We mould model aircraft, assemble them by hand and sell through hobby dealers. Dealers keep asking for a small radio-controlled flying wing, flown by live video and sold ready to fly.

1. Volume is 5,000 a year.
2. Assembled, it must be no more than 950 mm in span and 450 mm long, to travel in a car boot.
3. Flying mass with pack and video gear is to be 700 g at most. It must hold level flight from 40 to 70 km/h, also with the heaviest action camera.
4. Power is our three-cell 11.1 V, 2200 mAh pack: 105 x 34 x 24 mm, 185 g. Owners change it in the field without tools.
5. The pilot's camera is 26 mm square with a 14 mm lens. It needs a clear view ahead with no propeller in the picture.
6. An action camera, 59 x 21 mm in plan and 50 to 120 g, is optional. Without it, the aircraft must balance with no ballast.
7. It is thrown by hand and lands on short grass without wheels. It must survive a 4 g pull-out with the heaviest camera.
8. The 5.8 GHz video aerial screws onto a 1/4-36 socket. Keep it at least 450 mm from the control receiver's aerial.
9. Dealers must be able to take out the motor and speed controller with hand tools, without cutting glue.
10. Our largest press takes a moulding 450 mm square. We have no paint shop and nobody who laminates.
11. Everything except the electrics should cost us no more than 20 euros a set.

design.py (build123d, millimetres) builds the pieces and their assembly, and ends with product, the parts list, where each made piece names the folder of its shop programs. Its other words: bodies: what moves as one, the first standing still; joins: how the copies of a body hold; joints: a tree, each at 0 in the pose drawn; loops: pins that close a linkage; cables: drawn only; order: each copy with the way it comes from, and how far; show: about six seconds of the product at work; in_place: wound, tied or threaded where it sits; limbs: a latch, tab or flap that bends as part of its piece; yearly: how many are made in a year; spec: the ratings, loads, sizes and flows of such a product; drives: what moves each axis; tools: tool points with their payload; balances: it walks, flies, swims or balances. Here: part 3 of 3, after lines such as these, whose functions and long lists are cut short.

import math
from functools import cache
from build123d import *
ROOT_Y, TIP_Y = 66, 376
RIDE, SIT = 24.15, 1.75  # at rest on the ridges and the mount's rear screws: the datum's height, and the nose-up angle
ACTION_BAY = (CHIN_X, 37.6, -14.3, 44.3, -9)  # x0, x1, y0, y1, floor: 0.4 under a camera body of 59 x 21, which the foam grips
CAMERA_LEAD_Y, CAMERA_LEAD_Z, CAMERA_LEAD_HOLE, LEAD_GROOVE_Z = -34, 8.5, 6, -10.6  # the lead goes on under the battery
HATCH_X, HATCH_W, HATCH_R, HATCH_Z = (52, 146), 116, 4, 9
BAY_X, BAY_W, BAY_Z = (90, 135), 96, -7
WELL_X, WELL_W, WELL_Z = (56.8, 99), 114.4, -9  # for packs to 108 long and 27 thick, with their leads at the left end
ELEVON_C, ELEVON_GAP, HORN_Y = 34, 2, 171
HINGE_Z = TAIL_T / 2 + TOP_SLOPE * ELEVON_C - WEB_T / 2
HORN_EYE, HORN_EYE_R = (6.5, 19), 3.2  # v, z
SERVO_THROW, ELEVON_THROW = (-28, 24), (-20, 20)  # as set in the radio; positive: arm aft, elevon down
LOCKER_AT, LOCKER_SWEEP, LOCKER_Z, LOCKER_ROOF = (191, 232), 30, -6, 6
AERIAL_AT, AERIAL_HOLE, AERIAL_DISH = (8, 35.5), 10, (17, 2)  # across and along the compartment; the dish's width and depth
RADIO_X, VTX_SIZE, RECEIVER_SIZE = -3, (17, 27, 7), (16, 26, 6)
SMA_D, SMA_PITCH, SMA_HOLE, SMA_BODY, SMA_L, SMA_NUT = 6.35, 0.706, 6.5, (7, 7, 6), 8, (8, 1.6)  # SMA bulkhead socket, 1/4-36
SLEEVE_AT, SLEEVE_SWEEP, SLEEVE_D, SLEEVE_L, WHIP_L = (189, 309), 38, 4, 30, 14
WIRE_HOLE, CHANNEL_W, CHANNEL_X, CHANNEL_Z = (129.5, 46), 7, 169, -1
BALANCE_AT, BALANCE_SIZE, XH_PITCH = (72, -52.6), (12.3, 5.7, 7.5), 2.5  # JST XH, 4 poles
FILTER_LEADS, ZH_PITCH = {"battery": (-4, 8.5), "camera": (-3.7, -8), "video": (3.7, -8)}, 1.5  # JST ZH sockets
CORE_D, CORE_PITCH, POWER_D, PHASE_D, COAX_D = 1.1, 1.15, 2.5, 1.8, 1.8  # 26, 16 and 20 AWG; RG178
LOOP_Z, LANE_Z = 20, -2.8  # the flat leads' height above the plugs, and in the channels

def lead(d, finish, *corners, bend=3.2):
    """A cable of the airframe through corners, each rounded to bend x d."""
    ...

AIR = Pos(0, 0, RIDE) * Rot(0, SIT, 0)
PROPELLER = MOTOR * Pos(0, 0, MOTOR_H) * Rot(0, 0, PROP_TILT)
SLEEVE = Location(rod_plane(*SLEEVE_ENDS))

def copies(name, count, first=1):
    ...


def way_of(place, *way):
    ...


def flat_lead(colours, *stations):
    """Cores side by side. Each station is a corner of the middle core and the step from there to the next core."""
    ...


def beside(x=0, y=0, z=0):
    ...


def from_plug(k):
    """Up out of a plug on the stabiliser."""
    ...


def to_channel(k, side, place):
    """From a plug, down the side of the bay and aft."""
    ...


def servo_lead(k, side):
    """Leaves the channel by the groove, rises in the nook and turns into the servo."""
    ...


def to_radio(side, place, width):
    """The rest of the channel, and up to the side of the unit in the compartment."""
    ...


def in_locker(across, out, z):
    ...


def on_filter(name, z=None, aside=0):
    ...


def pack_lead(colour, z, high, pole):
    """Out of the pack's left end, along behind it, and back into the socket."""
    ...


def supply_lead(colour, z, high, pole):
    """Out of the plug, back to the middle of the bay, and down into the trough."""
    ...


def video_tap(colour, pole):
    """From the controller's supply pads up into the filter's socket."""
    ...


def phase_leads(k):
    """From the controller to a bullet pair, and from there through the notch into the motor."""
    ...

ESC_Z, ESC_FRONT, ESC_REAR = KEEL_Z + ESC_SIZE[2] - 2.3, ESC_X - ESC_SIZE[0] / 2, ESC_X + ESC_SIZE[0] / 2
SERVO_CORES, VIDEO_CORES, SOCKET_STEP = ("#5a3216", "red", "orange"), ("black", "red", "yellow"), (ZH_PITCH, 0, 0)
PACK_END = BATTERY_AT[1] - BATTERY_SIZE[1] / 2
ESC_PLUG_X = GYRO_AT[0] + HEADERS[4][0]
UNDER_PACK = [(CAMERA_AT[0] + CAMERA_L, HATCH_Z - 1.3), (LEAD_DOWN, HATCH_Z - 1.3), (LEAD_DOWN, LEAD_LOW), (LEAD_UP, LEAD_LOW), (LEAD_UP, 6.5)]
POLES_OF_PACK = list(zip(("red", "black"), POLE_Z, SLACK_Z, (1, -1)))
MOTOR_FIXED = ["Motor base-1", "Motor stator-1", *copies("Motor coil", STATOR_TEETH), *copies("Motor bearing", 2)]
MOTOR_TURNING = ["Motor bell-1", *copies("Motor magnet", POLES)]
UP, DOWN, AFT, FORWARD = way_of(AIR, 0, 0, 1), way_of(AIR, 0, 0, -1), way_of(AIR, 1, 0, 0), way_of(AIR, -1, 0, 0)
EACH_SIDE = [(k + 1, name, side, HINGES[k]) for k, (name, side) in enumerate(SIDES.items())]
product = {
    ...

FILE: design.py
    # An elevon is part of its wing and bends on the foam web; its range is what the radio's throws give
    "limbs": [{"name": f"{name} elevon", "of": f"{name.title()} wing-1", "box": [[0, -TIP_Y, -RIDE], [2 * ELEVON_C, TIP_Y, RIDE]],
               "at": list((hinge * Pos(0, 0, HINGE_Z)).position), "axis": way_of(hinge, 0, 1, 0), "range": list(ELEVON_THROW),
               "with": [f"Horn-{k}", f"Horn plate-{k}", f"Elevon rod-{k}"]} for k, name, _, hinge in EACH_SIDE],
    "loops": [{"between": [f"{name} pushrod", f"{name} elevon"], "at": list((hinge * Pos(HORN_EYE[0], 0, HORN_EYE[1])).position), "axis": way_of(hinge, 0, 1, 0)}
              for _, name, _, hinge in EACH_SIDE],
    "drives": [
        {"joint": "propeller", "by": ["Motor base-1", "Motor bell-1"], "rated": 0.08, "peak": 0.11, "speed": 2300 * 11.1 * 6, "brake": False},
        *[{"joint": f"{name} servo", "by": [f"Servo case-{k}", f"Servo output-{k}"], "rated": 0.05, "peak": 0.15, "speed": 500, "brake": False} for k, name, _, _ in EACH_SIDE],
    ],
    "tools": [{"on": "Pod-1", "at": list((AIR * Pos(sum(ACTION_BAY[:2]) / 2, sum(ACTION_BAY[2:4]) / 2, HATCH_Z)).position), "payload_kg": 0.12}],  # an action camera, pressed into its bay in place of nose block and cover
    "balances": True,
    # Supply rails
    #   Pack, 11.1 V, 27 A peak of its 55: battery, XT60, 16 AWG pair, speed controller. The XT60 is the only isolator: each half has 75 to 95 mm of lead, so the
    #   pair is lifted out to be worked. It is mated for a flight only, since a flight pack has no protection board and the drive no fuse or stop button.
    #   5 V, 3 A: the controller's regulator, by its signal lead to the stabiliser's header bus; the servos take 0.7 A each at stall.
    #   Video, 11.1 V, 0.35 A: tapped at the controller's supply pads, through the video filter and its 1 A fuse.
    # Loads and signals
    #   Motor: three 20 AWG phases with bullet plugs from the controller, which senses the rotor by its windings, brakes it at zero throttle so that the blades fold, and cuts it on signal loss or low voltage.
    #   Servos: a flat three-core lead each, from the stabiliser; their potentiometers and drivers are inside.
    #   Receiver: two flat three-core leads to the stabiliser (supply and roll by a servo plug; pitch, mode and throttle by a JST PH plug), and a coaxial lead to its aerial.
    #   Gyro: on the stabiliser, at 3.3 V. Camera and transmitter: a three-core lead each to the filter, which passes the video signal on.
    "cables": [
        *[pack_lead(*pole) for pole in POLES_OF_PACK],
        *[supply_lead(*pole) for pole in POLES_OF_PACK],
        *flat_lead(("black", "blue", "yellow", "red"), *[((WELL_X[0] + 3.7, y, 8), beside(z=1)) for y in (PACK_END, BALANCE_AT[1])],
                   ((*BALANCE_AT, 8), (XH_PITCH, 0, CORE_PITCH)), ((*BALANCE_AT, WELL_Z + BALANCE_SIZE[2]), (XH_PITCH, 0, 0))),
        *[cable for k in (-1, 0, 1) for cable in phase_leads(k)],
        *flat_lead(("black", "red", "white"), *from_plug(4), ((ESC_PLUG_X, 0.5, LOOP_Z), beside(1)), ((ESC_PLUG_X, 0.5, BAY_Z + 5), beside(1, 0, 1)), ((ESC_FRONT, 1.5, ESC_Z + 0.3), beside(z=1))),
        *servo_lead(2, 1),
        *servo_lead(3, -1),
        *flat_lead(("blue", "green", "white"), *to_channel(0, 1, -1), *to_radio(1, -1, RECEIVER_SIZE[0])),
        *flat_lead(("black", "red", "blue"), *to_channel(1, 1, 0), *to_radio(1, 0, RECEIVER_SIZE[0])),
        *[video_tap(colour, pole) for colour, _, _, pole in POLES_OF_PACK],
        *flat_lead(VIDEO_CORES, *[((x, CAMERA_LEAD_Y, z), beside(y=-1)) for x, z in UNDER_PACK],
                   (on_filter("camera", 6.5), (ZH_PITCH, -CORE_PITCH, 0)), (on_filter("camera"), SOCKET_STEP)),
        *flat_lead(VIDEO_CORES, (on_filter("video"), SOCKET_STEP), (on_filter("video", 6), SOCKET_STEP), ((on_filter("video")[0], 2.6 - WIRE_HOLE[1], 6), beside(1)),
                   ((on_filter("video")[0], 2.6 - WIRE_HOLE[1], LANE_Z), beside(1, 0, 1)), ((BAY_X[1] + 6, CORE_PITCH - WIRE_HOLE[1], LANE_Z), beside(z=1)), *to_radio(-1, -1, VTX_SIZE[0])),
        lead(CORE_D, "grey plastic", in_locker(4, RECEIVER_SIZE[1] / 2, 1), in_locker(AERIAL_AT[0], 18, -2.5), in_locker(*AERIAL_AT, -2.5), in_locker(*AERIAL_AT, 15),
             (SLEEVE * Pos(0, 0, -SLEEVE_L / 2 - 8)).position, (SLEEVE * Pos(0, 0, -SLEEVE_L / 2)).position),
        lead(COAX_D, "black plastic", *[(x, -y, z) for x, y, z in (in_locker(4.6, VTX_SIZE[1] / 2, 0), *(in_locker(AERIAL_AT[0], AERIAL_AT[1] - back, LOCKER_Z + SMA_BODY[2] / 2) for back in (16, 9.5)))]),
    ],
    "order": [
        {"put": ["Pod-1"]},
        {"put": copies("Magnet", 4), "from": UP, "travel": 40},
        {"put": ["Front spar-1"], "from": [0, 1, 0], "travel": 190},
        {"put": ["Main spar-1"], "from": [0, 1, 0], "travel": 280},
        {"group": "backing", "steps": [{"put": ["Backing plate-1"]}, {"put": copies("Mount insert", 3), "from": DOWN, "travel": 10}]},
        {"put": ["@backing"], "from": DOWN, "travel": 20},
        {"put": ["Firewall-1"], "from": AFT, "travel": 20},
        {"group": "drive", "steps": [
            {"put": ["Motor mount-1"]},
            {"put": [*MOTOR_FIXED, *MOTOR_TURNING], "from": AFT, "travel": 20},
            {"put": copies("Motor screw", 4), "from": FORWARD, "travel": 10},
            *[{"put": [copy], "from": UP, "travel": 40} for copy in ("Speed controller-1", *copies("Phase plug", 3))]]},
        {"put": ["@drive"], "path": [way_of(AIR, 4, 0, 0), way_of(AIR, 0, 0, -50)]},  # wired on the bench; its leads go up into the bay first
        {"put": copies("Mount screw", 3), "from": DOWN, "travel": 15},
        {"group": "left frame", "steps": [
            {"put": ["Left compartment frame-1"]},
            {"put": ["Antenna socket-1"], "from": DOWN, "travel": 20},
            {"put": ["Socket nut-1"], "from": UP, "travel": 12}]},
        *[step for k, name, side, hinge in EACH_SIDE for step in (
            {"group": f"{name} panel", "steps": [
                {"put": [f"{name.title()} wing-1"]},
                {"put": [f"Wing stiffener-{k}", f"Elevon rod-{k}"], "from": DOWN, "travel": 20},
                {"put": ["Right compartment frame-1" if side > 0 else "@left frame"], "from": DOWN, "travel": 25},
                {"put": [f"Horn-{k}"], "from": UP, "travel": 20},
                {"put": [f"Horn plate-{k}"], "from": DOWN, "travel": 15},
                {"put": [f"{name.title()} winglet-1"], "from": [0, side, 0], "travel": 20}]},
            {"put": [f"@{name} panel"], "from": [0, side, 0], "travel": 130},
            {"put": [f"{name.title()} front spar strip-1", f"{name.title()} main spar strip-1"], "from": DOWN, "travel": 20},
            {"put": [f"Servo case-{k}", f"Servo output-{k}", f"Servo arm-{k}"], "from": UP, "travel": 30},
            {"put": [f"Rod clamp-{k}"], "from": way_of(hinge, 0, -side, 0), "travel": 12},
            {"put": [f"Clamp washer-{k}"], "from": way_of(hinge, 0, side, 0), "travel": 8},
            {"put": [f"Clamp nut-{k}"], "from": way_of(hinge, 0, side, 0), "travel": 8},
            {"put": [f"Pushrod-{k}"], "in_place": "threaded"},  # its Z-bend is swung into the arm, and its end sprung into the clamp
            {"put": [f"Set screw-{k}"], "from": way_of(hinge, 0, -side, 0), "travel": 8})],
        {"put": ["Receiver-1", "Video transmitter-1"], "from": DOWN, "travel": 30},
        {"put": ["Video antenna-1", *copies("Antenna lobe", 4)], "from": UP, "travel": 30},
        {"put": ["Receiver aerial-1"], "from": UP, "travel": 20},
        {"group": "stabiliser", "steps": [
            {"put": ["Stabiliser base-1"]},
            {"put": ["Stabiliser-1"], "from": UP, "travel": 15},
            {"put": copies("Board screw", 2), "from": UP, "travel": 15}]},
        {"put": ["@stabiliser"], "from": UP, "travel": 50},
        {"put": ["Foam pad-1"], "from": UP, "travel": 50},
        {"put": ["Video filter-1"], "from": UP, "travel": 50},
        {"put": ["Camera-1"], "path": [way_of(AIR, 6.5, 0, 0), way_of(AIR, 0, 0, 50)]},
        {"put": ["Signal plug-1", *copies("Servo plug", 4)], "from": UP, "travel": 40},
        {"put": ["Right pod tape-1", "Left pod tape-1"], "from": DOWN, "travel": 20},
        {"put": ["Right wing tape-1", "Left wing tape-1"], "from": DOWN, "travel": 20},
        {"put": copies("Compartment cover", 2), "from": DOWN, "travel": 20},
        {"put": copies("Cover screw", 8), "from": DOWN, "travel": 15},
        {"group": "folding propeller", "steps": [
            {"put": ["Propeller hub-1"]},
            {"put": copies("Propeller blade", 2), "from": AFT, "travel": 15},
            {"put": copies("Blade pin", 2), "from": way_of(PROPELLER, 0, 1, 0), "travel": 15}]},
        {"put": ["@folding propeller"], "from": AFT, "travel": 25},
        {"put": ["Propeller nut-1"], "from": AFT, "travel": 15},
        {"put": ["Nose block-1"], "from": UP, "travel": 50},
        {"group": "nose cover", "steps": [{"put": ["Nose cover-1"]}, {"put": copies("Magnet", 2, 7), "from": DOWN, "travel": 20}]},
        {"put": ["@nose cover"], "from": UP, "travel": 40},
        {"group": "hatch", "steps": [{"put": ["Hatch-1"]}, {"put": copies("Magnet", 2, 5), "from": DOWN, "travel": 10}, {"put": ["Right vent-1", "Left vent-1"], "from": UP, "travel": 10}]},
        # Before each flight: the pack is strapped in, the XT60 is mated above the bay and laid down, and the hatch is shut
        {"put": ["Battery-1", "Balance plug-1"], "from": UP, "travel": 50},
        {"put": ["Battery strap-1"], "in_place": "threaded"},
        {"group": "battery plugs", "steps": [{"put": ["Battery plug-1"]}, {"put": ["Battery socket-1"], "from": [0, 1, 0], "travel": 12}]},
        {"put": ["@battery plugs"], "from": UP, "travel": 40},
        {"put": ["@hatch"], "from": UP, "travel": 40},
    ],
    "show": [
        # On the ground the blades are swung out level, and laid back before the propeller is turned
        *[{"move": {"blade 1": angle, "blade 2": angle}, "seconds": 1} for angle in (-90, 0)],
        {"move": {"propeller": 360}, "seconds": 2},
        *[{"move": {"right servo": right, "left servo": left}, "seconds": 1}
          for right, left in [SERVO_THROW[:1] * 2, SERVO_THROW, SERVO_THROW[::-1], SERVO_THROW[1:] * 2, (0, 0)]],
    ],
    "spec": {"size": [373, 820, None], "grams": 610, "volts": 11.1},  # 560 g with the 2200 mAh pack in the main bay, and 50 g of video gear
}
